A regional equipment service lends aids to people with ALS or muscular dystrophy. Many can still guide a hand but cannot hold up the forearm, so others must feed them or turn their pages. The service needs a table-mounted arm support that carries the forearm and elbow while the user eats, writes or works a tablet.

The support must work without mains or batteries and follow the slightest push. When the user relaxes, the forearm should settle at one height. A carer sets the support to the arm's weight by hand. If the arm slips out, the empty support must not bounce back at the user, and fingers must be kept out of the lifting mechanism. The arm comes off its table fixing without tools.

The units pass from one user to the next. The first lot is for left forearms, but the same arm must later take a right-hand cradle. Use is indoors, with food spills and daily wiping.

The maker is a small firm for rehabilitation aids. It has sheet-metal work, welding, machining, plastics forming, printing and upholstery, and outside suppliers for castings, mouldings, heat treatment, coatings and standard parts.

| Target or limit | Value |
|---|---|
| Yearly volume | 200 |
| Limit load on the forearm support | 5 kg |
| Arm weight to be balanced | 1.2 to 2.4 kg |
| Vertical travel, at every setting | at least 150 mm |
| Lowest height of forearm centre above table | at most 70 mm |
| Reach from table edge to forearm centre | at least 400 mm |
| Sideways push with a 2.4 kg arm, at full reach | at most 3 N |
| Forearm width; adjustment for elbow length | up to 65 mm; at least 20 mm |
| Table thickness | 15 to 50 mm |
| Table top taken up | at most 75 x 70 mm |
| Mass | at most 2.0 kg |
| Duty | 200 lifts a day for 5 years |

---

**A push of 3 N at the end of a long arm**

Two cases size this support. In the first, someone leans 5 kg on the cradle with the arm stretched out. In the second, a very weak person moves 2.4 kg sideways with 3 N. Strength comes from the first and the choice of bearings from the second.

I separate sideways from vertical movement. Level links on upright axes carry weight without help, so only one joint needs balancing. Two links of 150 mm would give the reach, but their elbow swings 150 mm out across the plate. Three links of 100 mm keep it closer. Each stands 20 mm above the last, so they fold over one another, the third to within 14 degrees. A lever of 173 mm follows, then a cradle about 82 mm to its side.

At full reach, with the lever level, the forearm is 490 mm from the base axis. The limit load gives 49 N x 0.49 m = 24 N m, and the arm's own weight brings that to about 27 N m. At the second axis it is about 21 N m.

Plain bushes would be simple in the links. With a 2.4 kg arm the second joint carries about 11.5 N m over 8 mm of bearing spacing, or 1.4 kN on each bearing. At a friction coefficient of 0.1 that is 1.8 N m, or 4.7 N at the hand, so bushes fail the brief. Needle bearings at about 0.005 need some 0.25 N. I press two full-complement B-85 bearings into the far end of each link, which makes the link 16 mm high. At the limit load each takes 21 N m / 8 mm = 2.6 kN, against a static rating of about 9 kN that the supplier must confirm. An acetal washer on a steel one carries the weight.

The links are 6061-T6, 24 mm across the ends and about 16 mm at the waist. The weakest section is across a bearing seat, where 21 N m gives just under 80 MPa. At 600 a year they are milled from block, since a casting die would be idle most of the year. Both bores are cut in one set-up so that the axes stand parallel. The pins are case-hardened and ground, because the needles run on them directly.

At the table, a 10 mm shank drops into two 6000 ball bearings, 20 mm between centres. Each takes 1.35 kN, against a static rating of about 2 kN. Only weight holds the shank down, so the arm lifts out without tools. Bending is 27 N m / 98 mm³ = 280 MPa, or about 350 MPa with the stress rise at the change of diameter, which calls for quenched and tempered 42CrMo4 and a 4 mm blend in place of a shoulder.

The clamp body is milled in one piece. If the arm reaches away from the table, the clamp tips about the rear of its pad, 23 mm from the screw. The foot then needs about 1.25 kN, which an M8 screw gives for some 2 N m on a 40 mm star knob.

**Holding the arm up, and letting it settle**

A counterweight on the lever's 54 mm tail would need (2.4 + 0.36) kg x 173 / 54 = 8.8 kg, so it has to be a spring. Geometry that balances exactly at every height is possible, but then the arm has no height of its own to return to. I hang one extension spring from the tail to an anchor low on the post. With the knob tight, the gross lift at the cradle is 46 N at the bottom, 30 N level and 14 N at 32 degrees up. The arm settles where this meets its weight and that of the lever and cradle.

The spring is 1.9 mm music wire, 15.5 mm outside, with 27 active coils. It has 25 N of initial tension and about 1.95 N/mm, so it pulls 145 N at full stretch. Ordinary end loops would see 16 x 145 x 13.6 / (π x 1.9³), about 1,460 MPa in bending, and break first. I therefore use plain close-wound stock and screw three dead turns at each end onto a threaded eye. Two telescoping aluminium sleeves cover the coil and still overlap by 4 mm at full stretch.

The anchor moves 16 mm on an M5 screw inside the post, turned by a knurled knob below. Level, the spring's moment runs from 3.6 to 5.2 N m. Less about 0.36 kg for lever and cradle, that floats arms of 1.8 to 2.7 kg. The knob needs some 20 to 30 N at its rim, which suits a carer.

The post is 24 mm bar, bored 13 mm for the sliding nut, with the lever's pivot 132 mm above its foot. It turns with a hollow spindle, through which the screw passes. The lever is milled from plate, 13 mm thick, and rocks on PTFE-lined bushes. A rubber pad under it lands on the post at 27 degrees down, where the elbow rest still clears the post.

**When the arm leaves the cradle**

Let go from the bottom with the knob tight, the spring releases (145 + 28) / 2 N x 60 mm = 5.2 J. Lifting the parts takes 0.7 J, so about 4.5 J is left. A rubber buffer would throw much of that back at the user. A bought hydraulic damper with 20 mm of stroke fits inside the coil and takes it at a mean of about 230 N; I allow 330 N at the peak. Shut, it is also the top stop. It works only over the last 21 degrees or so, because drag lower down would hinder the user.

This has a price. The damper's shut length fixes the shortest spring unit at 81 mm between pins, so slackening the knob lowers the top of the lift. If the anchor could move 30 mm, the slack lever would stop at 12 degrees up and leave only 115 mm of travel. I end its slot after 16 mm, where the lever still reaches 26 degrees: 173 x (sin 26 + sin 27) = 154 mm.

**Cradle and elbow**

The cradle swings freely on a pin that slopes 40 degrees down to the forearm and passes within 6 mm of the trough's axis. The arm's weight therefore hardly turns it. The slope also puts the forearm some 75 mm below the lever's tip, which brings it near the table.

The load twists the tip by 49 N x 82 mm = 4.0 N m. Two dowels 12.4 mm apart take that, at about 325 N each. The tip has a second set of dowel holes and a second screw place, so it can be turned for a right-hand cradle.

Two bent 3 mm 5052 plates carry a trough of hot-bent ABS, 74 mm wide inside its foam. Forming over a block suits 200 a year; an injection mould does not. The elbow rest is a padded hook on a sprung arm. It slides 22 mm and locks with a knurled nut.

**Assembly and service**

The links are built up from the base, each held to the pin below by one M6 screw. The post and lever follow, then the spring unit, which rests on its shut damper and goes in without force. Knurled pins let it be changed by hand. The cradle comes last, under one cap nut. There are no cables, only an elastic cord for stowing the folded arm.

**Against the brief**

- Limit load, 5 kg: to be tested with the arm stretched out. The links hold at 80 MPa against a yield of about 240, and the shank at 350 against about 900; the cradle has to be worked out, and the bearing ratings and the clamp's grip are still open.
- Arm weight: missed for light arms. This spring floats 1.8 to 2.7 kg with the lever level. Arms from 1.2 to 1.8 kg need a second spring unit with thinner wire, which has to be worked out: level, it must pull at most 54 N with the knob slack and at least 74 N with it tight.
- Vertical travel: met, 154 mm against 150 with the knob slack and more as it is tightened. A damper 1 mm too long takes some 3.5 mm of that, so its shut length needs a tolerance.
- Lowest forearm: met, about 60 mm to the trough's axis.
- Reach: met, about 465 mm with the lever level and 420 mm at its lowest.
- Sideways push: to be tested; the estimate is well under 1 N for each joint.
- Push up or down: missed. An arm that floats level with the knob tight needs about 16 N to reach the bottom or 32 degrees up. The spring's rate and anchor must be reworked so that the lift falls only enough to settle the arm.
- Forearm and elbow: met, 74 mm and 22 mm.
- Table: met, up to 56 mm thick, and for thin tops the foot closes right up to the pad; the jaw takes 64 x 63 mm.
- Mass: 1.7 kg as drawn. The boot, the brake and the heavier spring have 0.3 kg between them, and must be weighed.
- Duty: missed by the spring on paper, and to be tested. It sees about 890 MPa with curvature, where music wire bears roughly 700 for 365,000 lifts. Thicker wire on a wider coil must bring it down, which sets the lug further out and needs a deeper hollow under the lever's tail.
- Empty cradle: missed low down, where nothing slows it until the brake asked for below is in. Higher up it is to be tested, with the damper's 6 J rating to be confirmed.
- Finger guard: met at the coil, but missed between the lever and its stop on the post, where the gap stays open. A soft boot from post to lever must close it, with little enough drag for the lightest arm; its shape and drag have to be worked out.
- Settling, removal without tools, right-hand use and working without mains or batteries: met in the layout.
- Spills, wiping and the next user: not shown. The glued tray liner needs a closed-cell foam that stands the cleaning agents, and a spill test must show whether the washers keep the link bearings clean.

There are three more weak spots, all unsolved. The cradle rises fast before it reaches the damper, so the arm should be lifted out with the lever raised. An arm can also slip out low down, so a brake at the pivot must grip when the lever outruns normal use; its speed and drag have to be worked out and tested. Boot and brake must both leave the elbow rest room to pass the post at the bottom. With the knob slack the damper already works from about 4 degrees above level, and its drag must be tried with light arms; if it hinders them, the damper must be changed to start later. A lowered cradle cannot swing over the links, and the buyer must say whether users can be asked to raise it first.

To the buyer: the model that follows still lacks five things, the flatter lift, the second spring unit, the boot, the brake and the stronger spring. All of them hold up its release, the last three because people could be hurt.

design.py (build123d, millimetres) builds the pieces and their assembly, and ends with product, the parts list, where each made piece names the folder of its shop programs. Its other words: bodies: what moves as one, the first standing still; joins: how the copies of a body hold; joints: a tree, each at 0 in the pose drawn; flexible: thin and springy; stops: copies that meet at the end of a range; loops: pins that close a linkage; couples: gears, screws, belts and cables; followers: pushed along until they touch; springs: their two ends; cables: drawn only; order: each copy with the way it comes from, and how far; show: about six seconds of the product at work; stands: false if it is held, hung or bolted down; mounted: what a wall, door or bench holds; along: threaded on before the wire is fixed; in_place: wound, tied or threaded where it sits; carries: the load of its use; yearly: how many are made in a year; spec: the ratings, loads, sizes and flows of such a product; drives: what moves each axis; tools: tool points with their payload. Part 1 of 3:

FILE: design.py
"""Table-mounted arm support: a table clamp, three level links, a sprung lift lever and a left forearm cradle."""

import math

from build123d import *


LINK_HEADINGS = (26, 121, 190)
LEVER_HEADING = 245
LIFT = -10
LIFT_BOTTOM = -27  # the elbow rest clears the post at every setting; the damper shuts at 32, 170 mm higher (26 with the knob slack, 42 with it tight)
PIN_SLOPE = 40  # the cradle pin falls toward the arm
CRADLE_TILT = 47
REST = 8  # elbow arm above the tray's axis
REST_TOP, REST_BOTTOM = 50, -10

# ---- Shared sizes -----------------------------------------------------------------------------
EDGE = 0.5  # chamfer on handled edges
LEAD = 0.3  # lead-in of pins and seats
SLIP = 0.02  # play of a pin in a reamed hole, and twice that of a journal in its bearing
PRESS = 0.01  # grip of a seat on a bearing's outer ring
PITCH = {2.5: 0.45, 3: 0.5, 4: 0.7, 5: 0.8, 6: 1, 8: 1.25, 13: 2}
CLEAR = {2.5: 2.9, 3: 3.4, 4: 4.5, 5: 5.5, 6: 6.6}
BUTTON_HEAD = {4: (7.6, 2.2, 2.5), 6: (10.5, 3.3, 4)}  # ISO 7380: across, high, key
SUNK_HEAD = 2.24  # ISO 10642: head over thread diameter
CAP_HEAD, SET_SCREW_TIP = 1.8, 0.76  # ISO 4762 and 4026, likewise
BASE_BEARING = (10, 26, 8)  # 6000: bore, outside, width
LINK_BEARING = (12.7, 17.46, 7.94)  # B-85, full complement, in pairs: 2.6 kN on each at the 5 kg limit, against a static rating of about 9
CRADLE_BEARING = (8, 12, 8)  # HK0808, a pair: 0.5 kN on each at the limit, against 2.75
LINK_NEEDLES, CRADLE_NEEDLES = (1.6, 27), (1.5, 15)  # across, count
CUP_PRESS = 0.03  # a drawn cup takes its size from its seat, which is bored to leave the ground pin 0.01 of play
CUP_SUNK = 0.05  # under the link's face, so that no washer bears on its lip
LEVER_BUSH = (6, 8, 4, 12, 1)  # PTFE-lined: bore, outside, long, flange across, thick; a pair bears 5 kN
RELIEF_W, RELIEF_DEPTH = 1, 0.2  # run-out of the grinding wheel at a shoulder
DOWEL_D, DOWEL_PRESS = 3, 0.02  # m6 pins in holes reamed under size
DRILL_POINT = 118

# ---- Table clamp: origin on the socket's axis, in the top face --------------------------------
TABLE = 30  # the table top that it is set to; it takes up to 50
JAW_T, JAW_W, JAW_FRONT, JAW_CORNER, JAW_ROUND = 10, 64, -85, 23, 1.5
RING_D, RING_Y = 42, -54
BACK_Y, BACK_W, SHOULDER_Y, BACK_CORNER = 18, 22, -8, 4
SPINE_W, THROAT_Y, CLAMP_H, HEEL = 38, -22, 100, 38  # behind the table's edge
LOWER_JAW_T, LOWER_JAW_NOSE, THROAT_R, ROOT_R = 13, 14, 24, 6.5  # under the table
CORD_D, CORD_HOLE, CORD_X, CORD_Y = 3, 3.5, 25, -13
CORD_BIGHT = (10, -122)
PULL_D, PULL_WIRE, PULL_T, PULL_THICK, PULL_STEP = 35, 2.4, 1.6, 3.24, 40  # the split ring that the cord is pulled by: across, wire, one turn, both, arc of the step
MOUTH_D, MOUTH_DEPTH = 30, 0.5
GROOVE_D, GROOVE_W, CIRCLIP_T = 27.2, 1.3, 1.2  # DIN 472, 26 x 1.2
SOCKET_TOP, SOCKET_SPACER, SOCKET_SPACER_ID, SOCKET_DRAIN = 3.6, 12, 23, 20
SOCKET_DEPTH = SOCKET_TOP + 2 * BASE_BEARING[2] + SOCKET_SPACER
PAD_T, PAD_INSET, PAD_BACK = 1, 1, -29
CLAMP_SCREW, CLAMP_SCREW_Y, CLAMP_STUD = 8, -52, 90
FOOT_D, FOOT_CUP, FOOT_H, FOOT_HEX, FOOT_BALL, FOOT_TILT = 34, 25, 20, 5, 9, 8
STAR_D, STAR_H, STAR_HUB, STAR_BORE, STAR_GRIP = 40, 26, 14, 14, 12  # DIN 6336
JAM_NUT_H = 4  # ISO 4035 M8
JAW_HEIGHT = JAW_T + PAD_T + TABLE + FOOT_H + CLAMP_STUD - STAR_GRIP + STAR_H  # above the knob's underside

# ---- Links: origin on the near axis, in the underside -----------------------------------------
LINK_PITCH, LINK_RISE, LINK_H, LINK_END, LINK_WAIST_R = 100, 20, 16, 24, 300
SEAT_WASHER = (12.9, 21, 1)  # steel: it bridges the bearing seat, and passes the weight into the link; bore, outside, thick
THRUST_T = 1  # the acetal washer that turns on it
NECK_D, NECK_H = 16.5, LINK_RISE - LINK_H - SEAT_WASHER[2] - THRUST_T
LINK_SCREW, LINK_SCREW_L, HEAD_BORE, HEAD_BORE_DEPTH = 6, 10, 11.5, 2
PIN_SEAT = 11  # top of the pin's bore
END_PLAY = 0.3  # under a link: the screw draws the pin against the top of its bore, and cannot pinch the joint
PIN_HEAD_D, PIN_HEAD_T, PIN_TAP, PIN_DRILL = SEAT_WASHER[1], 1, 10, 13
PIN_L = END_PLAY + LINK_RISE + PIN_SEAT
PIN_SLOT = (1.5, 1.5)  # for a screwdriver
SHANK_L = 29  # 10 g6 plug, which lifts out of the clamp's bearings
SHANK_BLEND, SHANK_COLLAR_D = 4, 14.5  # the collar covers the blend, and stands on the upper bearing's inner ring

# ---- Post: origin on its axis, in its foot; the lever points along +x -------------------------
POST_D, POST_FLATS, PIVOT_Z, CHEEK_R, POST_GAP = 24, 22, 132, 8, 5
POST_BORE = 13
FORK_W, FORK_DEPTH, FORK_LEAD = 15.2, 18, 1  # 0.2 of play beside the bushes
FORK_Z = PIVOT_Z - FORK_DEPTH
CHEEK_ROOT = 4.2  # rounded
LOCK_SCREW, LOCK_SCREW_L, LOCK_Z = 4, 6, 5
PLUG_SCREW, PLUG_SCREW_L, PLUG_SCREW_Z = 3, 16, (82, 94)
SPINDLE_IN, SPINDLE_TAIL, DIMPLE = 12, 3.3, (4.1, 1.3)  # each lock screw seats in a dimple: across, deep
CLIP_SHAFT, CLIP_GROOVE, CLIP_T = 12, (11.5, 1.1), 1  # DIN 471, 12 x 1
ROD_D, ROD_L, ROD_PLAY = 5, 110, 0.3
ANCHOR_X, ANCHOR_Z = -20, 34
ANCHOR_LOW, ANCHOR_HIGH = 24, 40  # at the upper end of its slot the damper still leaves 154 mm of lift
LUG_T, LUG_H, LUG_BOSS = 8, 12, 5  # flat bar; the radius round its pin, which lies that far above the underside
LUG_NOSE, LUG_CORNER, WINDOW_CORNER, LUG_SLOT_X, LUG_PLAY, NUT_PLAY = 4, 2.5, 2.2, -14.5, 0.2, 0.1
NUT_BELOW, NUT_ABOVE, COLLAR_NUT_H = 8.5, 16.5, 2.7
PLUG_D, PLUG_Z, PLUG_TOP, PLUG_HOLE = POST_BORE - 0.05, 71, 110, 6.5
KNOB_D, KNOB_H, KNOB_CHAMFER, ROD_TIP = 19, 6, 1.2, 3
KNOB_SCREW, KNOB_SCREW_L = 3, 6
THRUST_WASHER = (5.3, 10, 1)

# ---- Lever: origin on the pivot, x toward the tip ---------------------------------------------
LEVER_T, LEVER_UNDER, LEVER_BACK, LEVER_FRONT_TOP, LEVER_END = 13, -9.5, 9.5, 7, 140
STEP_X, NOTCH_Z, RAMP = 77, 4.5, (83, 95)  # the stowing cord hooks behind the step
NOTCH_R = 2.2  # rounded
TAIL_PIN, TAIL_EYE, TAIL_RISE = (-54, 7), 5.5, 26
TAIL_KNEE, TAIL_CREST, TAIL_DROP = (-2, LEVER_BACK), (-49, 22), (TAIL_PIN[0] - TAIL_EYE, 14)
TAIL_BLEND, TAIL_ROUND, TAIL_HOLLOW, TAIL_THROAT = 100, 11, 3, -46
HOOK_SLOT, HOOK_SLOT_X = 2.5, -41
PIVOT_SCREW, PIVOT_SCREW_L, PIVOT_WASHER = 4, 6, (4.3, 9, 0.8)
PIVOT_TAP, PIVOT_DRILL = 6.2, 8
STOP_PAD, STOP_PAD_X = (14, 12, 4), 21  # 90 Shore A: 3.3 MPa on its seat at the 5 kg limit, which sinks the lever 1.5 degrees
TIP_D, TIP_Z, TIP_X, TIP_FLATS, TIP_COLLAR = 17, -1, 173, 12, 7
SPIGOT_D, SPIGOT_L, SPIGOT_BORE = 8, 26, 27
TIP_SCREW, TIP_SCREW_L, TIP_SCREW_X = 4, 12, (128, 118)  # one place for each hand
TIP_DOWEL, TIP_DOWEL_L, TIP_DOWEL_IN, TIP_DOWEL_SLIP = 2.5, 10, 6, 2.6  # two in the lever's end take the cradle's twist, 4 N m at the limit
TIP_DOWEL_R, TIP_DOWEL_ANGLE = 6.2, 51

# ---- Spring unit ------------------------------------------------------------------------------
ANCHOR_PIN_D, ANCHOR_HEAD, ANCHOR_HEAD_L, ANCHOR_ROUND = 4, 9.5, 6, 1.5  # knurled heads: the spring is changed by hand
# The strong unit: the knob floats an arm of 1.8 to 2.7 kg level. Support falls as the arm rises, which gives it a resting height, and is still 0.5 kg at the top.
# Arms of 1.2 to 1.8 kg need a second unit with thinner wire. 5 kg is the limit load: it does not float, but rests on the stop pad.
SPRING_WIRE, SPRING_OD, SPRING_COILS, SPRING_FREE = 1.9, 15.5, 27, 51.3  # active coils, and their free length between the eyes: 2 N/mm
SPRING_TENSION, SPRING_MOST = 25, 145  # newtons: wound in; at full stretch
UPPER_SLEEVE = (20, 18, 67.5)  # outside, bore, long
LOWER_SLEEVE = (17.5, 16, 64.5)  # they overlap by 4 at the longest, and have 2 to spare when the damper is shut
SLEEVE_GAP = 6.5  # from a pin's centre to its sleeve
SLEEVE_END, SLEEVE_MOUTH, GLUE_GAP = 1.5, 0.25, 0.1
EYE_T, EYE_W, EYE_HOLE = 2, 8, 4.2
EYE_THREAD, EYE_TURNS, EYE_LEAD = 13, 3, 0.7  # the coil has no loops: three dead turns at each end are screwed onto an eye
EYE_SHOULDER, EYE_PLUG = SLEEVE_GAP + SLEEVE_END, EYE_TURNS * PITCH[EYE_THREAD]
EYE_L = EYE_SHOULDER + EYE_PLUG
EYE_TAP, EYE_DRILL = 5.1, 6.3  # for the damper's stud
DAMPER_D, DAMPER_L, DAMPER_FLATS, DAMPER_STUD = 10, 49, (9, 6), (4, 4)  # across, long
DAMPER_ROD, DAMPER_CAP, DAMPER_STROKE, DAMPER_GUIDE = 3, (9, 4), 20, 8

# ---- Cradle: origin in the lever tip, x toward the hand, y outward along the pin --------------
CONE_SMALL, CONE_LARGE, CONE_Y, CONE_L, CONE_BAND = 17, 24, -8, 17, 3
LIP_T, CONE_LIP_D = 1, 9.5
CONE_SCREW, CONE_SCREW_L, CONE_PCD, CONE_FLUTE = 2.5, 6, 19.5, 5  # the heads lie in flutes of the cone
COLLAR_D, PIN_PLUG, PIN_PLUG_L = 12, 6, 8.5  # the nut clamps the collar on the tip, so that the plug is not bent
COLLAR_FLATS, KEY_DEPTH, KEY_PLAY = 10, 1.5, 0.2  # the collar's flats lie in a groove across the tip, so that the pin cannot turn with its nut
TIP_SEAT = TIP_FLATS / 2 - KEY_DEPTH  # the groove's floor, from the tip's axis
PIN_ROOT, PIN_ROOT_ROOM = 0.6, 0.7  # radius at each side of the collar; the countersink that clears it
CAP_NUT, CAP_NUT_H, CAP_NUT_THREAD = 5, 7, 5  # DIN 917
HANGER_HOLE, CRADLE_WASHER = 9, (8.4, 16, 1)  # the cradle hangs on this nylon washer
SHEET, BEND_R = 3, 3
HANGER_Y = CONE_Y - CONE_L
HANGER_W, HANGER_APEX, TONGUE_Y, TONGUE_END, TONGUE_W, CORNER_R = 48, 12.5, -70, -87, 18, 5
WEB_Z = -52.5  # where the hanger and the bracket meet
WEB_SCREW, WEB_SCREW_L, WEB_SCREWS = 4, 8, ((15, -62), (-15, -62), (0, -79))
WEB_DOWELS, WEB_DOWEL_L, WEB_DOWEL_SLIP = ((19, -68), (-19, -68)), 6, 3.3
WEB_SPARES = ((-8, -60), (0, -60))  # spare holes
CLINCH = (5.4, 0.9, 7.9, 2)  # self-clinching nut M4: shank across, long; body across, high
BRACKET_W, FLANGE_Y, FLANGE_TOP, FLANGE_KNEE, FLANGE_REAR = 72, -51, 7, 0, -5  # the elbow arm passes the cradle pin's screw with 3.3 to spare for the two bends
LIP_BEND, LIP_L = 20, 15
TRAY_Y, TRAY_R, TRAY_T = -112, 44, 3
TRAY_Z = WEB_Z + SHEET + TRAY_R
LIP_CORNER = TRAY_R * math.tan(math.radians(LIP_BEND / 2))
TRAY_REAR, TRAY_NOSE, TRAY_NOSE_TOP, TRAY_RIM, TRAY_NOSE_R, TRAY_REAR_R = -48, 86, 68, 78, 17, 12
TRAY_SCREW, TRAY_SCREW_L, TRAY_SCREW_X = 3, 6, (-30, 0, 30)
TRAY_LEAN = 30  # from the tray's keel round to where it touches the bracket's web
TRAY_ROWS = (TRAY_LEAN, TRAY_LEAN - LIP_BEND)  # degrees from the tray's keel
LINER_T, LINER_HOLE = 3, 7

# ---- Elbow rest: origin on its pivot, in the bracket's flange; the arm points along -x ---------
REST_PIVOT = (24, -14)
ARBOR_D, ARBOR_L = 11, 8
BUSH = (8, 10, 7.5, 15, 1)  # flanged bush: bore, outside, long, flange across, thick
JOURNAL_PLAY, JOURNAL_L = 0.04, 7.6
REST_SCREW, REST_WASHER = 4, (4.3, 12, 1)
ARM_Y, ARM_T = ARBOR_L + BUSH[4], BUSH[2] - BUSH[4]
ARM_BOSS, ARM_W, ARM_L, ARM_FLARE = 8, 19.6, 77, 36
REBATE_DEPTH, REBATE_START, RIB_W, RIB_X = 2, 26.5, 5.4, (55, 61)  # the hook lies in the rebate, and the rib guides it by its slot
REST_STOP_R, REST_STOP_LAG, REST_SLOT_W, REST_PIN_D, REST_PIN_L = 22, 10, 5.5, 5, 18  # the stop pin, ISO 8734, lies so many degrees under the arm's middle
REST_PIN = (REST_STOP_R * math.cos(math.radians(REST_STOP_LAG)), -REST_STOP_R * math.sin(math.radians(REST_STOP_LAG)))
COIL_WIRE, COIL_R, COIL_PITCH, COIL_TURNS, COIL_LEG_ANGLE = 1.4, 7, 1.45, 4, 50
COIL_PRELOAD, COIL_ARM_LEG, COIL_Z = 72, 24, 0.75
NUT_X, ELBOW_BOLT, ELBOW_BOLT_L, ELBOW_NUT_D, ELBOW_NUT_H = 69, 5, 16, 13, 8
BOLT_HEAD, BOLT_NECK = (13, 3), 3.5  # DIN 603
HOOK_W, HOOK_T = 15, 5  # flat bar; where it is slotted it bears 170 N on the middle of the bow
HOOK_START, HOOK_BEND_X, HOOK_END = 49, 101, 12  # let right out, for a long forearm
HOOK_BENDS = ((40, 100), (90, 35))  # radius, angle
HOOK_Y = ARM_Y + REBATE_DEPTH - HOOK_T / 2
HOOK_TRAVEL, HOOK_SLOT_W, HOOK_SLOT_RUN = 22, 5.5, 1.35
GRIP_WALL, GRIP_START, BAND_L, BAND_T = 2.5, 105, 16, 0.6
CAP_WALL, CAP_SWELL, CAP_L, CAP_END, CAP_ROUND, GRIP_TIGHT = 0.8, 1.5, 12, 5, 6, 0.15

UP, DOWN = (Align.CENTER, Align.CENTER, Align.MIN), (Align.CENTER, Align.CENTER, Align.MAX)
CUT = Mode.SUBTRACT


def sin(degrees):
    return math.sin(math.radians(degrees))


def cos(degrees):
    return math.cos(math.radians(degrees))


def tan(degrees):
    return math.tan(math.radians(degrees))


def tangent(x, y, radius):
    """The bearing at which a line from (x, y) touches a circle about the origin, going anticlockwise."""
    return math.degrees(math.atan2(y, x) + math.acos(radius / math.hypot(x, y)))


def corners(sketch, *points):
    """The sketch's vertices nearest to these points."""
    return [min(sketch.vertices(), key=lambda v: math.dist((v.X, v.Y), p)) for p in points]


def turned(*outline):
    """A solid of revolution about z from its (diameter, z) outline."""
    with BuildPart() as piece:
        with BuildSketch(Plane.XZ):
            with BuildLine():
                Polyline(*[(d / 2, z) for d, z in outline], close=True)
            make_face()
        revolve(axis=Axis.Z)
    return piece.part


def ring(bore, outside, height):
    with BuildPart() as piece:
        Cylinder(outside / 2, height, align=UP)
        Cylinder(bore / 2, height, align=UP, mode=CUT)
    return piece.part


def relief(d, shoulder, way):
    """The room of the groove beside a shoulder at this z; the ground journal runs up from it (1) or down (-1)."""
    return turned(*[(across, shoulder + way * z) for across, z in ((d - 2 * RELIEF_DEPTH, 0), (d + 1, 0), (d + 1, RELIEF_W), (d - 2 * RELIEF_DEPTH, RELIEF_W))])


def blind_tap(d, thread, drill):
    """The room of a blind tapped hole that goes down from z = 0."""
    core = d - PITCH[d]
    return turned((0, 0), (d, 0), (d, -thread), (core, -thread), (core, -drill), (0, -drill - core / 2 * tan(20)))


def drilled(d, depth):
    """The room of a blind hole that goes down from z = 0, and ends in the drill's point."""
    return turned((0, 0), (d, 0), (d, -depth), (0, -depth - d / 2 / tan(DRILL_POINT / 2)))


# ---- Table clamp ------------------------------------------------------------------------------
def jaw_outline():
    with BuildSketch() as plan:
        half = [(JAW_W / 2, JAW_FRONT), (JAW_W / 2, SHOULDER_Y), (BACK_W / 2, BACK_Y)]
        Polygon(*half, *[(-x, y) for x, y in half[::-1]], align=None)
        fillet(plan.vertices().group_by(Axis.Y)[0], JAW_CORNER)
        fillet([v for v in plan.vertices() if v.Y >= SHOULDER_Y - 0.01], BACK_CORNER)
    return plan.sketch


def lower_jaw_outline():
    start = tangent(-SPINE_W / 2, THROAT_Y - CLAMP_SCREW_Y, LOWER_JAW_NOSE)
    with BuildSketch() as plan:
        with BuildLine():
            nose = CenterArc((0, CLAMP_SCREW_Y), LOWER_JAW_NOSE, start, 2 * (270 - start))
            Polyline(nose @ 1, (SPINE_W / 2, THROAT_Y), (SPINE_W / 2, BACK_Y), (-SPINE_W / 2, BACK_Y), (-SPINE_W / 2, THROAT_Y), nose @ 0)
        make_face()
    return plan.sketch


def clamp_side():
    """The C as seen from the side, in y and z."""
    with BuildSketch() as side:
        throat = [(THROAT_Y, LOWER_JAW_T - CLAMP_H), (THROAT_Y, -JAW_T)]
        Polygon((JAW_FRONT, 0), (JAW_FRONT, -JAW_T), *throat[::-1], (JAW_FRONT, LOWER_JAW_T - CLAMP_H), (JAW_FRONT, -CLAMP_H),
                (BACK_Y - HEEL, -CLAMP_H), (BACK_Y, HEEL - CLAMP_H), (BACK_Y, 0), align=None)
        fillet(corners(side, throat[0]), THROAT_R)
        fillet(corners(side, throat[1]), ROOT_R)
    return side.sketch


def make_clamp_body():
    with BuildPart() as clamp:
        extrude(jaw_outline(), amount=-CLAMP_H)
        fillet(clamp.faces().sort_by(Axis.Z)[-1].edges(), JAW_ROUND)
        with Locations(*[(side * (SPINE_W + JAW_W) / 2, 0, -JAW_T) for side in (-1, 1)]):
            Box(JAW_W, 2 * CLAMP_H, CLAMP_H, align=DOWN, mode=CUT)
        with BuildSketch(Plane.XY.offset(-CLAMP_H)):
            Rectangle(JAW_W, 2 * CLAMP_H)
            add(lower_jaw_outline(), mode=CUT)
        extrude(amount=LOWER_JAW_T + THROAT_R, mode=CUT)
        fillet(clamp.faces().sort_by(Axis.Z)[0].edges(), JAW_ROUND)
        with BuildSketch(Plane.YZ):
            add(clamp_side())
        extrude(amount=JAW_W, both=True, mode=Mode.INTERSECT)
        with Locations((0, RING_Y)):
            CounterSinkHole(RING_D / 2, RING_D / 2 + EDGE, JAW_T, 90)
        with Locations((-CORD_X, CORD_Y), (CORD_X, CORD_Y)):
            CounterSinkHole(CORD_HOLE / 2, CORD_HOLE / 2 + EDGE, JAW_T, 90)
        CounterBoreHole((BASE_BEARING[1] - PRESS) / 2, MOUTH_D / 2, MOUTH_DEPTH, SOCKET_DEPTH)
        Hole(SOCKET_DRAIN / 2)
        with Locations((0, 0, -SOCKET_TOP)):
            Cylinder(GROOVE_D / 2, GROOVE_W, align=UP, mode=CUT)
        with Locations((0, CLAMP_SCREW_Y, -CLAMP_H)):
            Cylinder(CLAMP_SCREW / 2, CLAMP_H / 2, align=UP, mode=CUT)
    return clamp.part


def jaw_pad_outline():
    with BuildSketch() as plan:
        with Locations((0, (PAD_BACK + JAW_FRONT + PAD_INSET) / 2)):
            Rectangle(JAW_W - 2 * PAD_INSET, PAD_BACK - JAW_FRONT - PAD_INSET)
        fillet(plan.vertices().group_by(Axis.Y)[0], JAW_CORNER - PAD_INSET)
        with Locations((0, RING_Y)):
            Circle(RING_D / 2 + PAD_INSET, mode=CUT)
    return plan.sketch


def make_jaw_pad():
    with BuildPart() as pad:
        extrude(jaw_pad_outline(), amount=PAD_T)
    return pad.part


def make_socket_spacer():
    return ring(SOCKET_SPACER_ID, BASE_BEARING[1] - 0.1, SOCKET_SPACER)


# ---- Links ------------------------------------------------------------------------------------
def link_outline():
    r = LINK_END / 2
    lean = math.degrees(math.asin(LINK_PITCH / 2 / (LINK_WAIST_R + r)))
    x, y = r * sin(lean), r * cos(lean)
    with BuildSketch() as plan:
        with BuildLine():
            ThreePointArc((x, y), (-r, 0), (x, -y))
            RadiusArc((x, -y), (LINK_PITCH - x, -y), LINK_WAIST_R)
            ThreePointArc((LINK_PITCH - x, -y), (LINK_PITCH + r, 0), (LINK_PITCH - x, y))
            RadiusArc((LINK_PITCH - x, y), (x, y), LINK_WAIST_R)
        make_face()
    return plan.sketch


def make_link():
    with BuildPart() as link:
        extrude(link_outline(), amount=LINK_H)
        chamfer(link.faces().filter_by(Axis.Z).edges(), EDGE)
        Cylinder(NECK_D / 2, NECK_H, align=DOWN)
        with Locations((0, 0, LINK_H)):
            CounterBoreHole(CLEAR[LINK_SCREW] / 2, HEAD_BORE / 2, HEAD_BORE_DEPTH)
        with Locations(Plane(origin=(0, 0, -NECK_H), z_dir=(0, 0, -1))):
            CounterSinkHole(LINK_BEARING[0] / 2, LINK_BEARING[0] / 2 + LEAD, NECK_H + PIN_SEAT, 90)
        with Locations((LINK_PITCH, 0, LINK_H), Plane(origin=(LINK_PITCH, 0, 0), z_dir=(0, 0, -1))):
            CounterSinkHole((LINK_BEARING[1] - CUP_PRESS) / 2, LINK_BEARING[1] / 2 + LEAD, LINK_H, 90)
    return link.part


def make_link_pin():
    d = LINK_BEARING[0] - SLIP / 2
    with BuildPart() as pin:
        Cylinder(PIN_HEAD_D / 2, PIN_HEAD_T, align=DOWN)
        Cylinder(d / 2, PIN_L, align=UP)
        chamfer(pin.faces().sort_by(Axis.Z)[-1].edges(), EDGE)
        add(relief(d, 0, 1), mode=CUT)
        with Locations((0, 0, PIN_L)):
            add(blind_tap(LINK_SCREW, PIN_TAP, PIN_DRILL), mode=CUT)
        with Locations((0, 0, -PIN_HEAD_T)):
            Box(2 * PIN_HEAD_D, *PIN_SLOT, align=UP, mode=CUT)
    return pin.part


SHANK_PLUG, SHANK_JOURNAL, SHANK_TOP = BASE_BEARING[0] - SLIP, LINK_BEARING[0] - SLIP, LINK_RISE - LINK_H + PIN_SEAT  # both sizes leave room for the nickel
SHANK_BLEND_ANGLE = math.degrees(math.acos(1 - (SHANK_JOURNAL - SHANK_PLUG) / 2 / SHANK_BLEND))


def make_base_shank():
    """The plug runs into the journal on a wide radius, with no groove or shoulder: 350 MPa there at the 5 kg limit and full reach."""
    foot = -SOCKET_TOP - SHANK_L
    with BuildPart() as shank:
        with BuildSketch(Plane.XZ):
            with BuildLine():
                blend = CenterArc((SHANK_PLUG / 2 + SHANK_BLEND, -SOCKET_TOP), SHANK_BLEND, 180, -SHANK_BLEND_ANGLE)
                Polyline(blend @ 1, (SHANK_JOURNAL / 2, SHANK_TOP), (0, SHANK_TOP), (0, foot), (SHANK_PLUG / 2, foot), blend @ 0)
            make_face()
        revolve(axis=Axis.Z)
        chamfer(shank.faces().sort_by(Axis.Z)[-1].edges(), EDGE)
        chamfer(shank.faces().sort_by(Axis.Z)[0].edges(), 2 * EDGE)
        with Locations((0, 0, SHANK_TOP)):
            add(blind_tap(LINK_SCREW, PIN_TAP, PIN_DRILL), mode=CUT)
    return shank.part


def make_shank_collar():
    return ring(LINK_BEARING[0] + GLUE_GAP, SHANK_COLLAR_D, SOCKET_TOP + LINK_RISE - LINK_H - NECK_H)


def make_seat_washer():
    return ring(*SEAT_WASHER)


def make_link_washer():
    return ring(SEAT_WASHER[0], NECK_D, THRUST_T)


# ---- Post and tension adjuster ----------------------------------------------------------------
POST_FOOT, SPINDLE_COLLAR, RACE_END = LINK_H + POST_GAP, LINK_RISE - NECK_H, -END_PLAY - SEAT_WASHER[2]  # above link 3's underside
LOCK_TIP = POST_BORE / 2 - DIMPLE[1] - (DIMPLE[0] - SET_SCREW_TIP * LOCK_SCREW) / 2 / tan(DRILL_POINT / 2)  # from the post's axis
KNOB_TOP = -POST_FOOT - SPINDLE_TAIL - THRUST_WASHER[2]
ROD_TOP = KNOB_TOP - KNOB_H - ROD_TIP + ROD_L
LUG_NECK = -POST_D / 2 - EDGE
POST_SLOT = (ANCHOR_LOW - LUG_BOSS, ANCHOR_HIGH - LUG_BOSS + LUG_H)


def make_spindle():
    """Origin in link 3's underside. The tension screw pulls its collar against the post, so the swivel stays free."""
    race, spigot = LINK_BEARING[0] - SLIP / 2, POST_BORE - SLIP / 2
    with BuildPart() as spindle:
        add(turned((0, -SPINDLE_TAIL), (CLIP_SHAFT, -SPINDLE_TAIL), (CLIP_SHAFT, RACE_END), (race, RACE_END + EDGE), (race, SPINDLE_COLLAR), (NECK_D, SPINDLE_COLLAR),
                   (NECK_D, POST_FOOT), (spigot, POST_FOOT), (spigot, POST_FOOT + SPINDLE_IN), (0, POST_FOOT + SPINDLE_IN)))
        chamfer(spindle.faces().sort_by(Axis.Z)[-1].edges(), EDGE)
        add([relief(race, SPINDLE_COLLAR, -1), relief(spigot, POST_FOOT, 1)], mode=CUT)
        with Locations((0, 0, RACE_END - CLIP_GROOVE[1])):
            add(ring(CLIP_GROOVE[0], POST_D, CLIP_GROOVE[1]), mode=CUT)
        with Locations(*[Plane(origin=(0, side * POST_BORE / 2, POST_FOOT + LOCK_Z), z_dir=(0, side, 0)) for side in (-1, 1)]):
            add(drilled(*DIMPLE), mode=CUT)
        Hole((ROD_D + ROD_PLAY) / 2)
    return spindle.part


def seat_z(x):
    """Height of the sloping seat on which the lever's pad lands."""
    return PIVOT_Z + (LEVER_UNDER - STOP_PAD[2] + x * sin(LIFT_BOTTOM)) / cos(LIFT_BOTTOM)


def post_side():
    """The post as seen from the side, in x and z."""
    root, out = (CHEEK_R, seat_z(CHEEK_R)), 0.75 * POST_D
    with BuildSketch() as side:
        with BuildLine():
            crown = CenterArc((0, PIVOT_Z), CHEEK_R, 0, 180)
            Polyline(crown @ 1, (-root[0], root[1]), (-out, seat_z(out)), (-out, 0), (out, 0), (out, seat_z(out)), root, crown @ 0)
        make_face()
        fillet(corners(side, root, (-root[0], root[1])), CHEEK_ROOT)
    return side.sketch


def make_post():
    r, crown = POST_D / 2, PIVOT_Z + CHEEK_R
    with BuildPart() as post:
        Cylinder(r, crown + 1, align=UP)
        chamfer(post.faces().sort_by(Axis.Z)[0].edges(), EDGE)
        with BuildSketch(Plane.XZ):
            add(post_side())
        extrude(amount=POST_FLATS / 2, both=True, mode=Mode.INTERSECT)
        with Locations(Plane.YX):
            CounterSinkHole(POST_BORE / 2, POST_BORE / 2 + EDGE, PIVOT_Z, 90)
        with BuildSketch(Plane.YZ):
            half = [(FORK_W / 2, FORK_Z), (FORK_W / 2, crown - FORK_LEAD), (FORK_W / 2 + 2 * FORK_LEAD, crown + FORK_LEAD)]
            Polygon(*half, *[(-y, z) for y, z in half[::-1]], align=None)
        extrude(amount=POST_D, both=True, mode=CUT)
        with BuildSketch(Plane.XZ):
            Polygon((0, seat_z(0)), (POST_D, seat_z(POST_D)), (POST_D, seat_z(0)), align=None)
        extrude(amount=FORK_W / 2, both=True, mode=CUT)
        with BuildSketch(Plane.YZ):
            with Locations((0, sum(POST_SLOT) / 2)):
                RectangleRounded(LUG_T + LUG_PLAY, POST_SLOT[1] - POST_SLOT[0], WINDOW_CORNER)
        extrude(amount=-POST_D, mode=CUT)
        with Locations(Plane.XZ):
            with Locations((0, PIVOT_Z)):
                Hole(LEVER_BUSH[0] / 2)
            with Locations((0, LOCK_Z)):
                Hole(LOCK_SCREW / 2)
        with Locations(Plane.YZ.offset(r)):
            with Locations(*[(0, z) for z in PLUG_SCREW_Z]):
                CounterSinkHole(CLEAR[PLUG_SCREW] / 2, SUNK_HEAD * PLUG_SCREW / 2 + EDGE, r, 90)
    return post.part


def make_post_plug():
    with BuildPart() as plug:
        Cylinder(PLUG_D / 2, PLUG_TOP - PLUG_Z, align=UP)
        chamfer(plug.faces().filter_by(Axis.Z).edges(), EDGE)
        Cylinder((ROD_D + ROD_PLAY) / 2, PLUG_HOLE, align=UP, mode=CUT)
        with Locations(Plane.YZ):
            with Locations(*[(0, z - PLUG_Z) for z in PLUG_SCREW_Z]):
                Hole(PLUG_SCREW / 2)
    return plug.part


def make_tension_nut():
    """Origin level with the lower anchor pin. Its two sides, beside the lug's window, bear 120 MPa when the damper works hardest."""
    with BuildPart() as nut:
        with Locations((0, 0, -NUT_BELOW)):
            Cylinder((POST_BORE - NUT_PLAY) / 2, NUT_BELOW + NUT_ABOVE, align=UP)
        chamfer(nut.faces().filter_by(Axis.Z).edges(), EDGE)
        Hole(ROD_D / 2)
        with Locations((0, 0, -NUT_BELOW)):
            Cylinder((ROD_D + ROD_PLAY) / 2, NUT_BELOW, align=UP, mode=CUT)
        with BuildSketch(Plane.YZ):
            with Locations((0, LUG_H / 2 - LUG_BOSS)):
                RectangleRounded(LUG_T + NUT_PLAY, LUG_H + NUT_PLAY, WINDOW_CORNER)
        extrude(amount=POST_BORE, both=True, mode=CUT)
    return nut.part


def lug_side():
    """The lug as seen from the side, in x and z: a gusset rises from its pin to the post."""
    top = LUG_H - LUG_BOSS
    start = tangent(LUG_NECK - ANCHOR_X, top, LUG_BOSS)
    with BuildSketch() as side:
        with BuildLine():
            boss = CenterArc((ANCHOR_X, 0), LUG_BOSS, start, 270 - start)
            Polyline(boss @ 1, (LUG_NOSE, -LUG_BOSS), (LUG_NOSE, top), (LUG_NECK, top), boss @ 0)
        make_face()
    return side.sketch


def make_anchor_lug():
    """Along x from the post's axis; the tension screw passes through its tongue."""
    with BuildPart() as lug:
        with BuildSketch(Plane.XZ):
            add(lug_side())
        extrude(amount=LUG_T / 2, both=True)
        with BuildSketch(Plane.YZ.offset(LUG_NECK)):
            with Locations((0, LUG_H / 2 - LUG_BOSS)):
                Rectangle(2 * LUG_T, 2 * LUG_H)
                RectangleRounded(LUG_T, LUG_H, LUG_CORNER, mode=CUT)
        extrude(amount=POST_D, mode=CUT)
        chamfer(lug.faces().sort_by(Axis.X)[-1].edges(), LEAD)
        Hole((ROD_D + ROD_PLAY) / 2)
        with Locations(Plane.XZ):
            with Locations((ANCHOR_X, 0)):
                Hole((ANCHOR_PIN_D + 0.1) / 2)
        with Locations((LUG_SLOT_X, 0)):
            Box(POST_D, HOOK_SLOT, POST_D, align=(Align.MAX, Align.CENTER, Align.CENTER), mode=CUT)
    return lug.part


def make_tension_knob():
    with BuildPart() as knob:
        Cylinder(KNOB_D / 2, KNOB_H, align=DOWN)  # knurled
        chamfer(knob.faces().filter_by(Axis.Z).edges(), KNOB_CHAMFER)
        Hole(ROD_D / 2)
        with Locations(Plane.YZ):
            with Locations((0, -KNOB_H / 2)):
                Cylinder(KNOB_SCREW / 2, KNOB_D, align=UP, mode=CUT)
    return knob.part


# ---- Lever ------------------------------------------------------------------------------------
def tail_under(x):
    """Height of the tail's underside."""
    return LEVER_UNDER / cos(TAIL_RISE) - x * tan(TAIL_RISE)


def tip_dowels(roll=0):
    """The y and z of the two dowels, from the tip's axis."""
    return [(side * TIP_DOWEL_R * cos(TIP_DOWEL_ANGLE + roll), side * TIP_DOWEL_R * sin(TIP_DOWEL_ANGLE + roll)) for side in (1, -1)]


TIP_ROLLS = (-PIN_SLOPE, PIN_SLOPE - 180)  # the lever as the tip sees it, for a left and for a right cradle
TIP_DOWEL_HOLE = TIP_DOWEL_L - TIP_DOWEL_IN + EDGE


def lever_side():
    """The lever as seen from the side, in x and z."""
    heel = (LEVER_UNDER * tan(TAIL_RISE / 2), LEVER_UNDER)
    throat = (TAIL_THROAT, tail_under(TAIL_THROAT))
    with BuildSketch() as side:
        with BuildLine():
            eye = CenterArc(TAIL_PIN, TAIL_EYE, 180, 180 - tangent(throat[0] - TAIL_PIN[0], TAIL_PIN[1] - throat[1], TAIL_EYE))
            Polyline(eye @ 1, throat, heel, (LEVER_END, LEVER_UNDER), (LEVER_END, LEVER_FRONT_TOP), (RAMP[1], LEVER_FRONT_TOP), (RAMP[0], NOTCH_Z),
                     (STEP_X, NOTCH_Z), (STEP_X, LEVER_BACK), TAIL_KNEE, TAIL_CREST, TAIL_DROP, eye @ 0)
        make_face()
        fillet(corners(side, TAIL_KNEE), TAIL_BLEND)
        fillet(corners(side, TAIL_CREST, TAIL_DROP), TAIL_ROUND)
        fillet(corners(side, throat), TAIL_HOLLOW)
        fillet(corners(side, heel), -LEVER_UNDER)
        fillet(corners(side, (STEP_X, NOTCH_Z)), NOTCH_R)
        fillet(corners(side, (RAMP[0], NOTCH_Z), (RAMP[1], LEVER_FRONT_TOP)), 4 * NOTCH_R)
        fillet(corners(side, (STEP_X, LEVER_BACK)), 2 * EDGE)
    return side.sketch


def make_lever():
    with BuildPart() as lever:
        with BuildSketch(Plane.XZ):
            add(lever_side())
        extrude(amount=LEVER_T / 2, both=True)
        chamfer(lever.faces().filter_by(Axis.Y).edges(), EDGE)
        with Locations(Plane.XZ.offset(LEVER_T / 2), Plane.ZX.offset(LEVER_T / 2)):
            CounterSinkHole(LEVER_BUSH[1] / 2, LEVER_BUSH[1] / 2 + LEVER_BUSH[4], LEVER_T, 90)
        with Locations(Plane.XZ):
            with Locations(TAIL_PIN):
                Hole((ANCHOR_PIN_D + 0.1) / 2)
        with Locations((HOOK_SLOT_X, 0)):
            Box(2 * POST_D, HOOK_SLOT, 4 * POST_D, align=(Align.MAX, Align.CENTER, Align.CENTER), mode=CUT)
        with Locations(Plane.YZ.offset(LEVER_END)):
            with Locations((0, TIP_Z)):
                CounterSinkHole(SPIGOT_D / 2, SPIGOT_D / 2 + LEAD, SPIGOT_BORE, 90)
                with Locations(*tip_dowels()):
                    Hole((TIP_DOWEL - DOWEL_PRESS) / 2, TIP_DOWEL_IN)
        with Locations(*[Plane(origin=(x, 0, LEVER_UNDER), z_dir=(0, 0, -1)) for x in TIP_SCREW_X]):
            CounterSinkHole(CLEAR[TIP_SCREW] / 2, SUNK_HEAD * TIP_SCREW / 2, TIP_Z - LEVER_UNDER, 90)
    return lever.part


def make_pivot_pin():
    with BuildPart() as pin:
        Cylinder((LEVER_BUSH[0] - SLIP) / 2, POST_FLATS)  # f7
        chamfer(pin.edges().filter_by(GeomType.CIRCLE), LEAD)
        with Locations(Plane.XY.offset(POST_FLATS / 2), Plane.YX.offset(POST_FLATS / 2)):
            add(blind_tap(PIVOT_SCREW, PIVOT_TAP, PIVOT_DRILL), mode=CUT)
    return pin.part


def make_stop_pad():
    with BuildPart() as pad:
        with BuildSketch():
            RectangleRounded(*STOP_PAD[:2], 2 * EDGE)
        extrude(amount=STOP_PAD[2])
    return pad.part


def make_lever_tip():
    """Origin on the cradle pin, which lies along y."""
    back = LEVER_END - TIP_X
    with BuildPart() as tip:
        with BuildSketch(Plane.YZ.offset(back)):
            Circle(TIP_D / 2)
        extrude(amount=TIP_D / 2 - back)
        with BuildSketch(Plane.XZ):
            Rectangle(TIP_D, 2 * TIP_D, align=(Align.MIN, Align.CENTER))
            Circle(TIP_D / 2 + 0.01, mode=CUT)
        extrude(amount=TIP_D, both=True, mode=CUT)
        with Locations(*[(back + TIP_COLLAR, side * (TIP_FLATS + TIP_D) / 2) for side in (-1, 1)]):
            Box(3 * TIP_D, TIP_D, 2 * TIP_D, align=(Align.MIN, Align.CENTER, Align.CENTER), mode=CUT)
        with BuildSketch(Plane.YZ.offset(back)):
            Circle((SPIGOT_D - SLIP) / 2)
        extrude(amount=-SPIGOT_L)
        chamfer(tip.faces().sort_by(Axis.X)[0].edges(), EDGE)
        with BuildSketch():
            wall = (COLLAR_FLATS + KEY_PLAY) / 2
            half = [(wall + LEAD, -TIP_FLATS / 2), (wall, LEAD - TIP_FLATS / 2), (wall, -TIP_SEAT)]
            Polygon(*half, *[(-x, y) for x, y in half[::-1]], align=None)
        extrude(amount=TIP_D, both=True, mode=CUT)
        with Locations(Plane.XZ.offset(TIP_SEAT)):
            CounterSinkHole(PIN_PLUG / 2, PIN_PLUG / 2 + PIN_ROOT_ROOM, TIP_FLATS, 90)
        with Locations(*[Plane(origin=(back, y, z), z_dir=(-1, 0, 0)) for roll in TIP_ROLLS for y, z in tip_dowels(roll)]):
            add(drilled(TIP_DOWEL_SLIP, TIP_DOWEL_HOLE), mode=CUT)
        with Locations(*[Pos(x - TIP_X) * Rot(roll, 0, 0) for x, roll in zip(TIP_SCREW_X, TIP_ROLLS)]):
            Hole(TIP_SCREW / 2)
    return tip.part


# ---- Spring unit ------------------------------------------------------------------------------
def pin_span(lift, anchor):
    """From the lug's pin to the tail's."""
    x, z = TAIL_PIN
    return math.dist((x * cos(lift) - z * sin(lift), PIVOT_Z + x * sin(lift) + z * cos(lift)), (ANCHOR_X, anchor))


def lift_at(span, anchor):
    """The lift at which these two pins are so far apart."""
    tail, post = math.hypot(*TAIL_PIN), math.hypot(ANCHOR_X, PIVOT_Z - anchor)
    level, raised = [math.acos((tail**2 + post**2 - apart**2) / (2 * tail * post)) for apart in (pin_span(0, anchor), span)]
    return math.degrees(level - raised)


SPAN_SHORT, SPAN_DRAWN, SPAN_LONG = 2 * EYE_L + DAMPER_L + DAMPER_CAP[1], pin_span(LIFT, ANCHOR_Z), pin_span(LIFT_BOTTOM, ANCHOR_LOW)
SPRING_FITTED, LIFT_TOP = round(SPAN_DRAWN - 2 * EYE_SHOULDER, 2), lift_at(SPAN_SHORT, ANCHOR_Z)


def anchor_pin(grip):
    with BuildPart() as pin:
        Cylinder(ANCHOR_HEAD / 2, ANCHOR_HEAD_L, align=UP)  # knurled
        fillet(pin.faces().sort_by(Axis.Z)[-1].edges(), ANCHOR_ROUND)
        Cylinder(ANCHOR_PIN_D / 2, grip + ANCHOR_HEAD_L - EDGE, align=DOWN)
        chamfer(pin.faces().sort_by(Axis.Z)[0].edges(), EDGE)
    return pin.part


def make_tail_pin():
    return anchor_pin(LEVER_T)


def make_lug_pin():
    return anchor_pin(LUG_T)


def make_anchor_nut():
    with BuildPart() as nut:
        Cylinder(ANCHOR_HEAD / 2, ANCHOR_HEAD_L, align=UP)  # knurled
        fillet(nut.faces().sort_by(Axis.Z)[-1].edges(), ANCHOR_ROUND)
        Hole(ANCHOR_PIN_D / 2)
    return nut.part


def make_spring_eye():
    """Origin on the anchor pin, which lies along y; the thread for the coil points along z."""
    with BuildPart() as eye:
        with BuildSketch(Plane.XZ):
            with BuildLine():
                ball = CenterArc((0, 0), EYE_W / 2, 270, 90)
                Polyline(ball @ 1, (EYE_W / 2, EYE_SHOULDER), (EYE_THREAD / 2, EYE_SHOULDER), (EYE_THREAD / 2, EYE_L), (0, EYE_L), ball @ 0)
            make_face()
        revolve(axis=Axis.Z)
        chamfer(eye.faces().sort_by(Axis.Z)[-1].edges(), EYE_LEAD)
        with Locations(*[(0, side * (EYE_T + EYE_W) / 2, SLEEVE_GAP) for side in (-1, 1)]):
            Box(2 * EYE_W, EYE_W, 2 * EYE_W, align=DOWN, mode=CUT)
        with Locations(Plane.XZ):
            Hole(EYE_HOLE / 2)
        with Locations((0, 0, EYE_L)):
            add(blind_tap(DAMPER_STUD[0], EYE_TAP, EYE_DRILL), mode=CUT)
    return eye.part


def sleeve(outside, bore, length):
    """Closed at z = 0, where it is glued on the stem of an eye; it carries no load."""
    with BuildPart() as tube:
        Cylinder(outside / 2, length, align=UP)
        chamfer(tube.faces().sort_by(Axis.Z)[0].edges(), EDGE)
        with Locations((0, 0, SLEEVE_END)):
            Cylinder(bore / 2, length, align=UP, mode=CUT)
        chamfer(tube.faces().sort_by(Axis.Z)[-1].edges(), SLEEVE_MOUTH)
        Hole((EYE_W + GLUE_GAP) / 2)
    return tube.part


def make_upper_sleeve():
    return sleeve(*UPPER_SLEEVE)


def make_lower_sleeve():
    return sleeve(*LOWER_SLEEVE)


# ---- Cradle -----------------------------------------------------------------------------------
CONE_SCREWS = [(CONE_PCD / 2 * cos(a), CONE_PCD / 2 * sin(a)) for a in (90, 210, 330)]
CRADLE_PIN_IN = -HANGER_Y - TIP_SEAT + SHEET + CRADLE_WASHER[2]  # from its seat in the tip to the pin's inner end
COLLAR_L = -CONE_Y - TIP_SEAT - END_PLAY
CRADLE_RACE, CRADLE_PLUG = CRADLE_BEARING[0] - SLIP / 2, PIN_PLUG - SLIP / 2


def make_cradle_pin():
    """Along z, from the face that bears on the lever tip."""
    with BuildPart() as pin:
        Cylinder(CAP_NUT / 2, TIP_FLATS - KEY_DEPTH + CAP_NUT_THREAD - EDGE, align=UP)
        Cylinder(CRADLE_PLUG / 2, PIN_PLUG_L, align=UP)
        Cylinder(COLLAR_D / 2, COLLAR_L, align=DOWN)
        Cylinder(CRADLE_RACE / 2, CRADLE_PIN_IN, align=DOWN)
        roots = pin.edges().filter_by(GeomType.CIRCLE).filter_by_position(Axis.Z, -COLLAR_L - EDGE, EDGE)
        fillet(roots.sort_by(SortBy.RADIUS)[:2], PIN_ROOT)
        chamfer(pin.faces().sort_by(Axis.Z)[-1].edges(), EDGE)
        chamfer(pin.faces().sort_by(Axis.Z)[0].edges(), LEAD)
        with Locations(*[(side * (COLLAR_FLATS + COLLAR_D) / 2, 0) for side in (-1, 1)]):
            Box(COLLAR_D, COLLAR_D, COLLAR_L, align=DOWN, mode=CUT)
        with Locations(Plane.YX.offset(CRADLE_PIN_IN)):
            add(blind_tap(PIVOT_SCREW, PIVOT_TAP, PIVOT_DRILL), mode=CUT)
    return pin.part


def make_cradle_housing():
    """Along z, from the face that bears on the hanger."""
    with BuildPart() as housing:
        Cylinder(CONE_LARGE / 2, CONE_BAND, align=UP)
        with Locations((0, 0, CONE_BAND)):
            Cone(CONE_LARGE / 2, CONE_SMALL / 2, CONE_L - CONE_BAND, align=UP)
        Hole(CONE_LIP_D / 2)
        with Locations(Plane.YX):
            CounterSinkHole((CRADLE_BEARING[1] - CUP_PRESS) / 2, CRADLE_BEARING[1] / 2 + LEAD, CONE_L - LIP_T, 90)
        with Locations(*[(x, y, CONE_L) for x, y in CONE_SCREWS]):
            CounterBoreHole(CLEAR[CONE_SCREW] / 2, CONE_FLUTE / 2, CONE_L - CONE_BAND)
    return housing.part


def hanger_flange():
    """The hanger's upright, in x and z, from the end of its bend."""
    foot = WEB_Z + BEND_R
    start = tangent(HANGER_W / 2, foot, HANGER_APEX)
    with BuildSketch() as face:
        with BuildLine():
            apex = CenterArc((0, 0), HANGER_APEX, start, 2 * (90 - start))
            Polyline(apex @ 1, (-HANGER_W / 2, foot), (HANGER_W / 2, foot), apex @ 0)
        make_face()
        Circle(HANGER_HOLE / 2, mode=CUT)
    return face.sketch


def hanger_tongue():
    """The hanger's foot, in x and y, from the end of its bend."""
    with BuildSketch() as face:
        half = [(TONGUE_W / 2, TONGUE_END), (HANGER_W / 2, TONGUE_Y), (HANGER_W / 2, HANGER_Y - SHEET - BEND_R)]
        Polygon(*half, *[(-x, y) for x, y in half[::-1]], align=None)
        fillet([v for v in face.vertices() if v.Y <= TONGUE_Y + 0.01], CORNER_R)
    return face.sketch


def bend_section(centre, start, angle):
    """A bend of the sheet, in y and z."""
    with BuildSketch() as section:
        with BuildLine():
            inner = CenterArc(centre, BEND_R, start, angle)
            outer = CenterArc(centre, BEND_R + SHEET, start, angle)
            Line(inner @ 0, outer @ 0)
            Line(inner @ 1, outer @ 1)
        make_face()
    return section.sketch


def make_hanger():
    with BuildPart() as hanger:
        with BuildSketch(Plane.XZ.offset(-HANGER_Y)):
            add(hanger_flange())
            with Locations(*CONE_SCREWS):
                Circle(CONE_SCREW / 2, mode=CUT)
        extrude(amount=SHEET)
        with BuildSketch(Plane.YZ):
            add(bend_section((HANGER_Y - SHEET - BEND_R, WEB_Z + BEND_R), 270, 90))
        extrude(amount=HANGER_W / 2, both=True)
        with BuildSketch(Plane.XY.offset(WEB_Z)):
            add(hanger_tongue())
            with Locations(*WEB_SCREWS):
                Circle(CLEAR[WEB_SCREW] / 2, mode=CUT)
            with Locations(*WEB_DOWELS, *WEB_SPARES):
                Circle(WEB_DOWEL_SLIP / 2, mode=CUT)
        extrude(amount=-SHEET)
    return hanger.part


WEB_START = FLANGE_Y - SHEET - BEND_R

LIP_RUN = BEND_R * tan(LIP_BEND / 2)
WEB_END = TRAY_Y - LIP_CORNER + LIP_RUN
LIP = Pos(0, WEB_END, WEB_Z + SHEET + BEND_R) * Rot(-LIP_BEND, 0, 0) * Pos(0, 0, -SHEET - BEND_R)
TRAY = Pos(0, TRAY_Y, TRAY_Z) * Rot(-TRAY_LEAN, 0, 0)


def bracket_flange():
    """The bracket's upright, in x and z, from the end of its bend."""
    foot = WEB_Z + SHEET + BEND_R
    play = math.degrees((REST_SLOT_W - REST_PIN_D) / 2 / REST_STOP_R)
    with BuildSketch() as face:
        Polygon((-BRACKET_W / 2, foot), (BRACKET_W / 2, foot), (BRACKET_W / 2, FLANGE_TOP), (FLANGE_KNEE, FLANGE_TOP), (-BRACKET_W / 2, FLANGE_REAR), align=None)
        fillet([v for v in face.vertices() if v.Y > foot + 0.01], CORNER_R)
        with BuildLine(mode=Mode.PRIVATE) as swing:
            CenterArc(REST_PIVOT, REST_STOP_R, 180 - REST_TOP + REST_STOP_LAG + play, REST_TOP - REST_BOTTOM - 2 * play)
        SlotArc(swing.edge(), REST_SLOT_W, mode=CUT)
        with Locations(REST_PIVOT):
            Circle(CLEAR[REST_SCREW] / 2, mode=CUT)
    return face.sketch


def bracket_lip():
    with BuildSketch() as face:
        Rectangle(BRACKET_W, LIP_L, align=(Align.CENTER, Align.MAX))
        fillet(face.vertices().group_by(Axis.Y)[0], CORNER_R)
    return face.sketch


def make_tray_bracket():
    with BuildPart() as bracket:
        with BuildSketch(Plane.XZ.offset(-FLANGE_Y)):
            add(bracket_flange())
        extrude(amount=SHEET)
        with BuildSketch(Plane.YZ):
            add(bend_section((WEB_START, WEB_Z + SHEET + BEND_R), 270, 90))
            add(bend_section((WEB_END, WEB_Z + SHEET + BEND_R), 270 - LIP_BEND, LIP_BEND))
        extrude(amount=BRACKET_W / 2, both=True)
        with BuildSketch(Plane.XY.offset(WEB_Z)):
            with Locations((0, WEB_START)):
                Rectangle(BRACKET_W, WEB_START - WEB_END, align=(Align.CENTER, Align.MAX))
            with Locations(*WEB_SCREWS):
                Circle(CLINCH[0] / 2, mode=CUT)
            with Locations(*WEB_DOWELS):
                Circle((DOWEL_D - DOWEL_PRESS) / 2, mode=CUT)
            with Locations(*[(x, TRAY_Y) for x in TRAY_SCREW_X]):
                Circle(TRAY_SCREW / 2, mode=CUT)
        extrude(amount=SHEET)
        with BuildSketch(Plane(LIP)):
            add(bracket_lip())
            with Locations(*[(x, LIP_RUN - LIP_CORNER) for x in TRAY_SCREW_X]):
                Circle(TRAY_SCREW / 2, mode=CUT)
        extrude(amount=SHEET)
    return bracket.part


def tray_skin(radius):
    """The trough's middle surface at this radius: axis along x, keel down."""
    rim = -radius * cos(TRAY_RIM)
    with BuildPart(mode=Mode.PRIVATE) as trough:
        with BuildSketch(Plane.XZ) as side:
            Polygon((TRAY_REAR, rim), (TRAY_REAR, -1.1 * radius), (TRAY_NOSE, -1.1 * radius), (TRAY_NOSE_TOP, rim), align=None)
            fillet(corners(side, (TRAY_NOSE_TOP, rim)), TRAY_NOSE_R)
            fillet(corners(side, (TRAY_REAR, rim)), TRAY_REAR_R)
        extrude(amount=2 * radius, both=True)
        Cylinder(radius, 4 * TRAY_NOSE, rotation=(0, -90, 0), mode=Mode.INTERSECT)
    return trough.faces().filter_by(GeomType.CYLINDER).sort_by(SortBy.AREA)[-1]


def tray_spot(x, angle, radius):
    """A place on the trough, with z toward its axis."""
    return Pos(x) * Rot(angle, 0, 0) * Pos(0, 0, -radius)


def make_tray():
    with BuildPart() as tray:
        thicken(tray_skin(TRAY_R - TRAY_T / 2), amount=TRAY_T / 2, both=True)
        with Locations(*[tray_spot(x, a, TRAY_R - TRAY_T) for x in TRAY_SCREW_X for a in TRAY_ROWS]):
            CounterSinkHole(CLEAR[TRAY_SCREW] / 2, SUNK_HEAD * TRAY_SCREW / 2, 2 * TRAY_T, 90)
    return tray.part


LINER_HOLES = [(x, a) for x in TRAY_SCREW_X[1:] for a in TRAY_ROWS]


def make_tray_liner():
    radius = TRAY_R - TRAY_T - LINER_T / 2
    with BuildPart() as liner:
        thicken(tray_skin(radius), amount=LINER_T / 2, both=True)
        with Locations(*[tray_spot(x, a, radius) for x, a in LINER_HOLES]):
            Cylinder(LINER_HOLE / 2, 2 * LINER_T, mode=CUT)
    return liner.part


# ---- Elbow rest: z along its pivot, outward from the bracket; the arm along +x, its top toward +y
def make_elbow_stud():
    top = ARBOR_L + JOURNAL_L
    with BuildPart() as stud:
        Cylinder(ARBOR_D / 2, ARBOR_L, align=UP)
        Cylinder((BUSH[0] - JOURNAL_PLAY) / 2, top, align=UP)
        chamfer(stud.faces().sort_by(Axis.Z)[-1].edges(), LEAD)
        Hole(REST_SCREW / 2)
    return stud.part


def elbow_arm_outline():
    start = tangent(ARM_FLARE, ARM_W / 2, ARM_BOSS)
    with BuildSketch() as plan:
        with BuildLine():
            boss = CenterArc((0, 0), ARM_BOSS, start, 2 * (180 - start))
            Polyline(boss @ 1, (ARM_FLARE, -ARM_W / 2), (ARM_L, -ARM_W / 2), (ARM_L, ARM_W / 2), (ARM_FLARE, ARM_W / 2), boss @ 0)
        make_face()
    return plan.sketch


def make_elbow_arm():
    with BuildPart() as arm:
        extrude(elbow_arm_outline(), amount=ARM_T)
        chamfer(arm.faces().sort_by(Axis.Z)[-1].edges(), EDGE)
        with BuildSketch():
            with Locations((REBATE_START, 0)):
                Rectangle(ARM_L, 2 * ARM_W, align=(Align.MIN, Align.CENTER))
            SlotCenterPoint((sum(RIB_X) / 2, 0), (RIB_X[1], 0), RIB_W, mode=CUT)
        extrude(amount=REBATE_DEPTH, mode=CUT)
        Hole(BUSH[1] / 2)
        with Locations(REST_PIN):
            Hole((REST_PIN_D - DOWEL_PRESS) / 2)
        with Locations((NUT_X, 0)):
            Hole(CLEAR[ELBOW_BOLT] / 2)
    return arm.part


COIL_ARM_ANGLE = REST - REST_STOP_LAG - math.degrees(math.asin((COIL_R + (REST_PIN_D + COIL_WIRE) / 2) / REST_STOP_R))  # this leg passes under the stop pin
COIL_SWEEP = 360 * COIL_TURNS + 180 - COIL_LEG_ANGLE - COIL_ARM_ANGLE
COIL_LEG = (REST_PIVOT[1] - WEB_Z - (COIL_R + COIL_WIRE / 2) * cos(COIL_LEG_ANGLE)) / sin(COIL_LEG_ANGLE)  # this one stands on the hanger
COIL_IN = Vector(-COIL_R * sin(COIL_LEG_ANGLE), -COIL_R * cos(COIL_LEG_ANGLE), COIL_Z)
COIL_OUT = Vector(-COIL_R * sin(COIL_ARM_ANGLE), COIL_R * cos(COIL_ARM_ANGLE), COIL_Z + COIL_PITCH * COIL_SWEEP / 360)
COIL_FOOT = COIL_IN + Vector(cos(COIL_LEG_ANGLE), -sin(COIL_LEG_ANGLE)) * COIL_LEG
COIL_TIP = COIL_OUT + Vector(cos(COIL_ARM_ANGLE), sin(COIL_ARM_ANGLE)) * COIL_ARM_LEG


def make_elbow_spring():
    with BuildPart() as spring:
        with Locations((0, 0, COIL_Z - COIL_WIRE / 2 - 0.05)):
            add(ring(2 * COIL_R - COIL_WIRE - 0.1, 2 * COIL_R + COIL_WIRE + 0.1, COIL_OUT.Z - COIL_Z + COIL_WIRE + 0.1))
        for root, tip in ((COIL_IN, COIL_FOOT), (COIL_OUT, COIL_TIP)):
            with BuildSketch(Plane(origin=root, z_dir=tip - root)):
                Circle(COIL_WIRE / 2)
            extrude(amount=(tip - root).length)
    return spring.part


def hook_path():
    """The hook's centre line, in x and z."""
    with BuildLine(Plane.XZ) as path:
        run = Line((HOOK_START, 0), (HOOK_BEND_X, 0))
        for radius, angle in HOOK_BENDS:
            run = JernArc(run @ 1, run % 1, radius, -angle)
        Line(run @ 1, run @ 1 + (run % 1) * HOOK_END)
    return path.wire()


HOOK_SLOT_ENDS = (RIB_X[0] + (HOOK_SLOT_W - RIB_W) / 2, NUT_X + HOOK_SLOT_RUN + HOOK_TRAVEL)


def make_elbow_hook():
    with BuildPart() as hook:
        with BuildSketch(Plane.YZ.offset(HOOK_START)):
            Rectangle(HOOK_W, HOOK_T)
        sweep(path=hook_path())
        with BuildSketch():
            SlotCenterPoint((sum(HOOK_SLOT_ENDS) / 2, 0), (HOOK_SLOT_ENDS[1], 0), HOOK_SLOT_W)
        extrude(amount=HOOK_T, both=True, mode=CUT)
    return hook.part


def make_elbow_nut():
    with BuildPart() as nut:
        Cylinder(ELBOW_NUT_D / 2, ELBOW_NUT_H, align=UP)  # knurled
        chamfer(nut.faces().filter_by(Axis.Z).edges(), EDGE)
        Hole(ELBOW_BOLT / 2)
    return nut.part
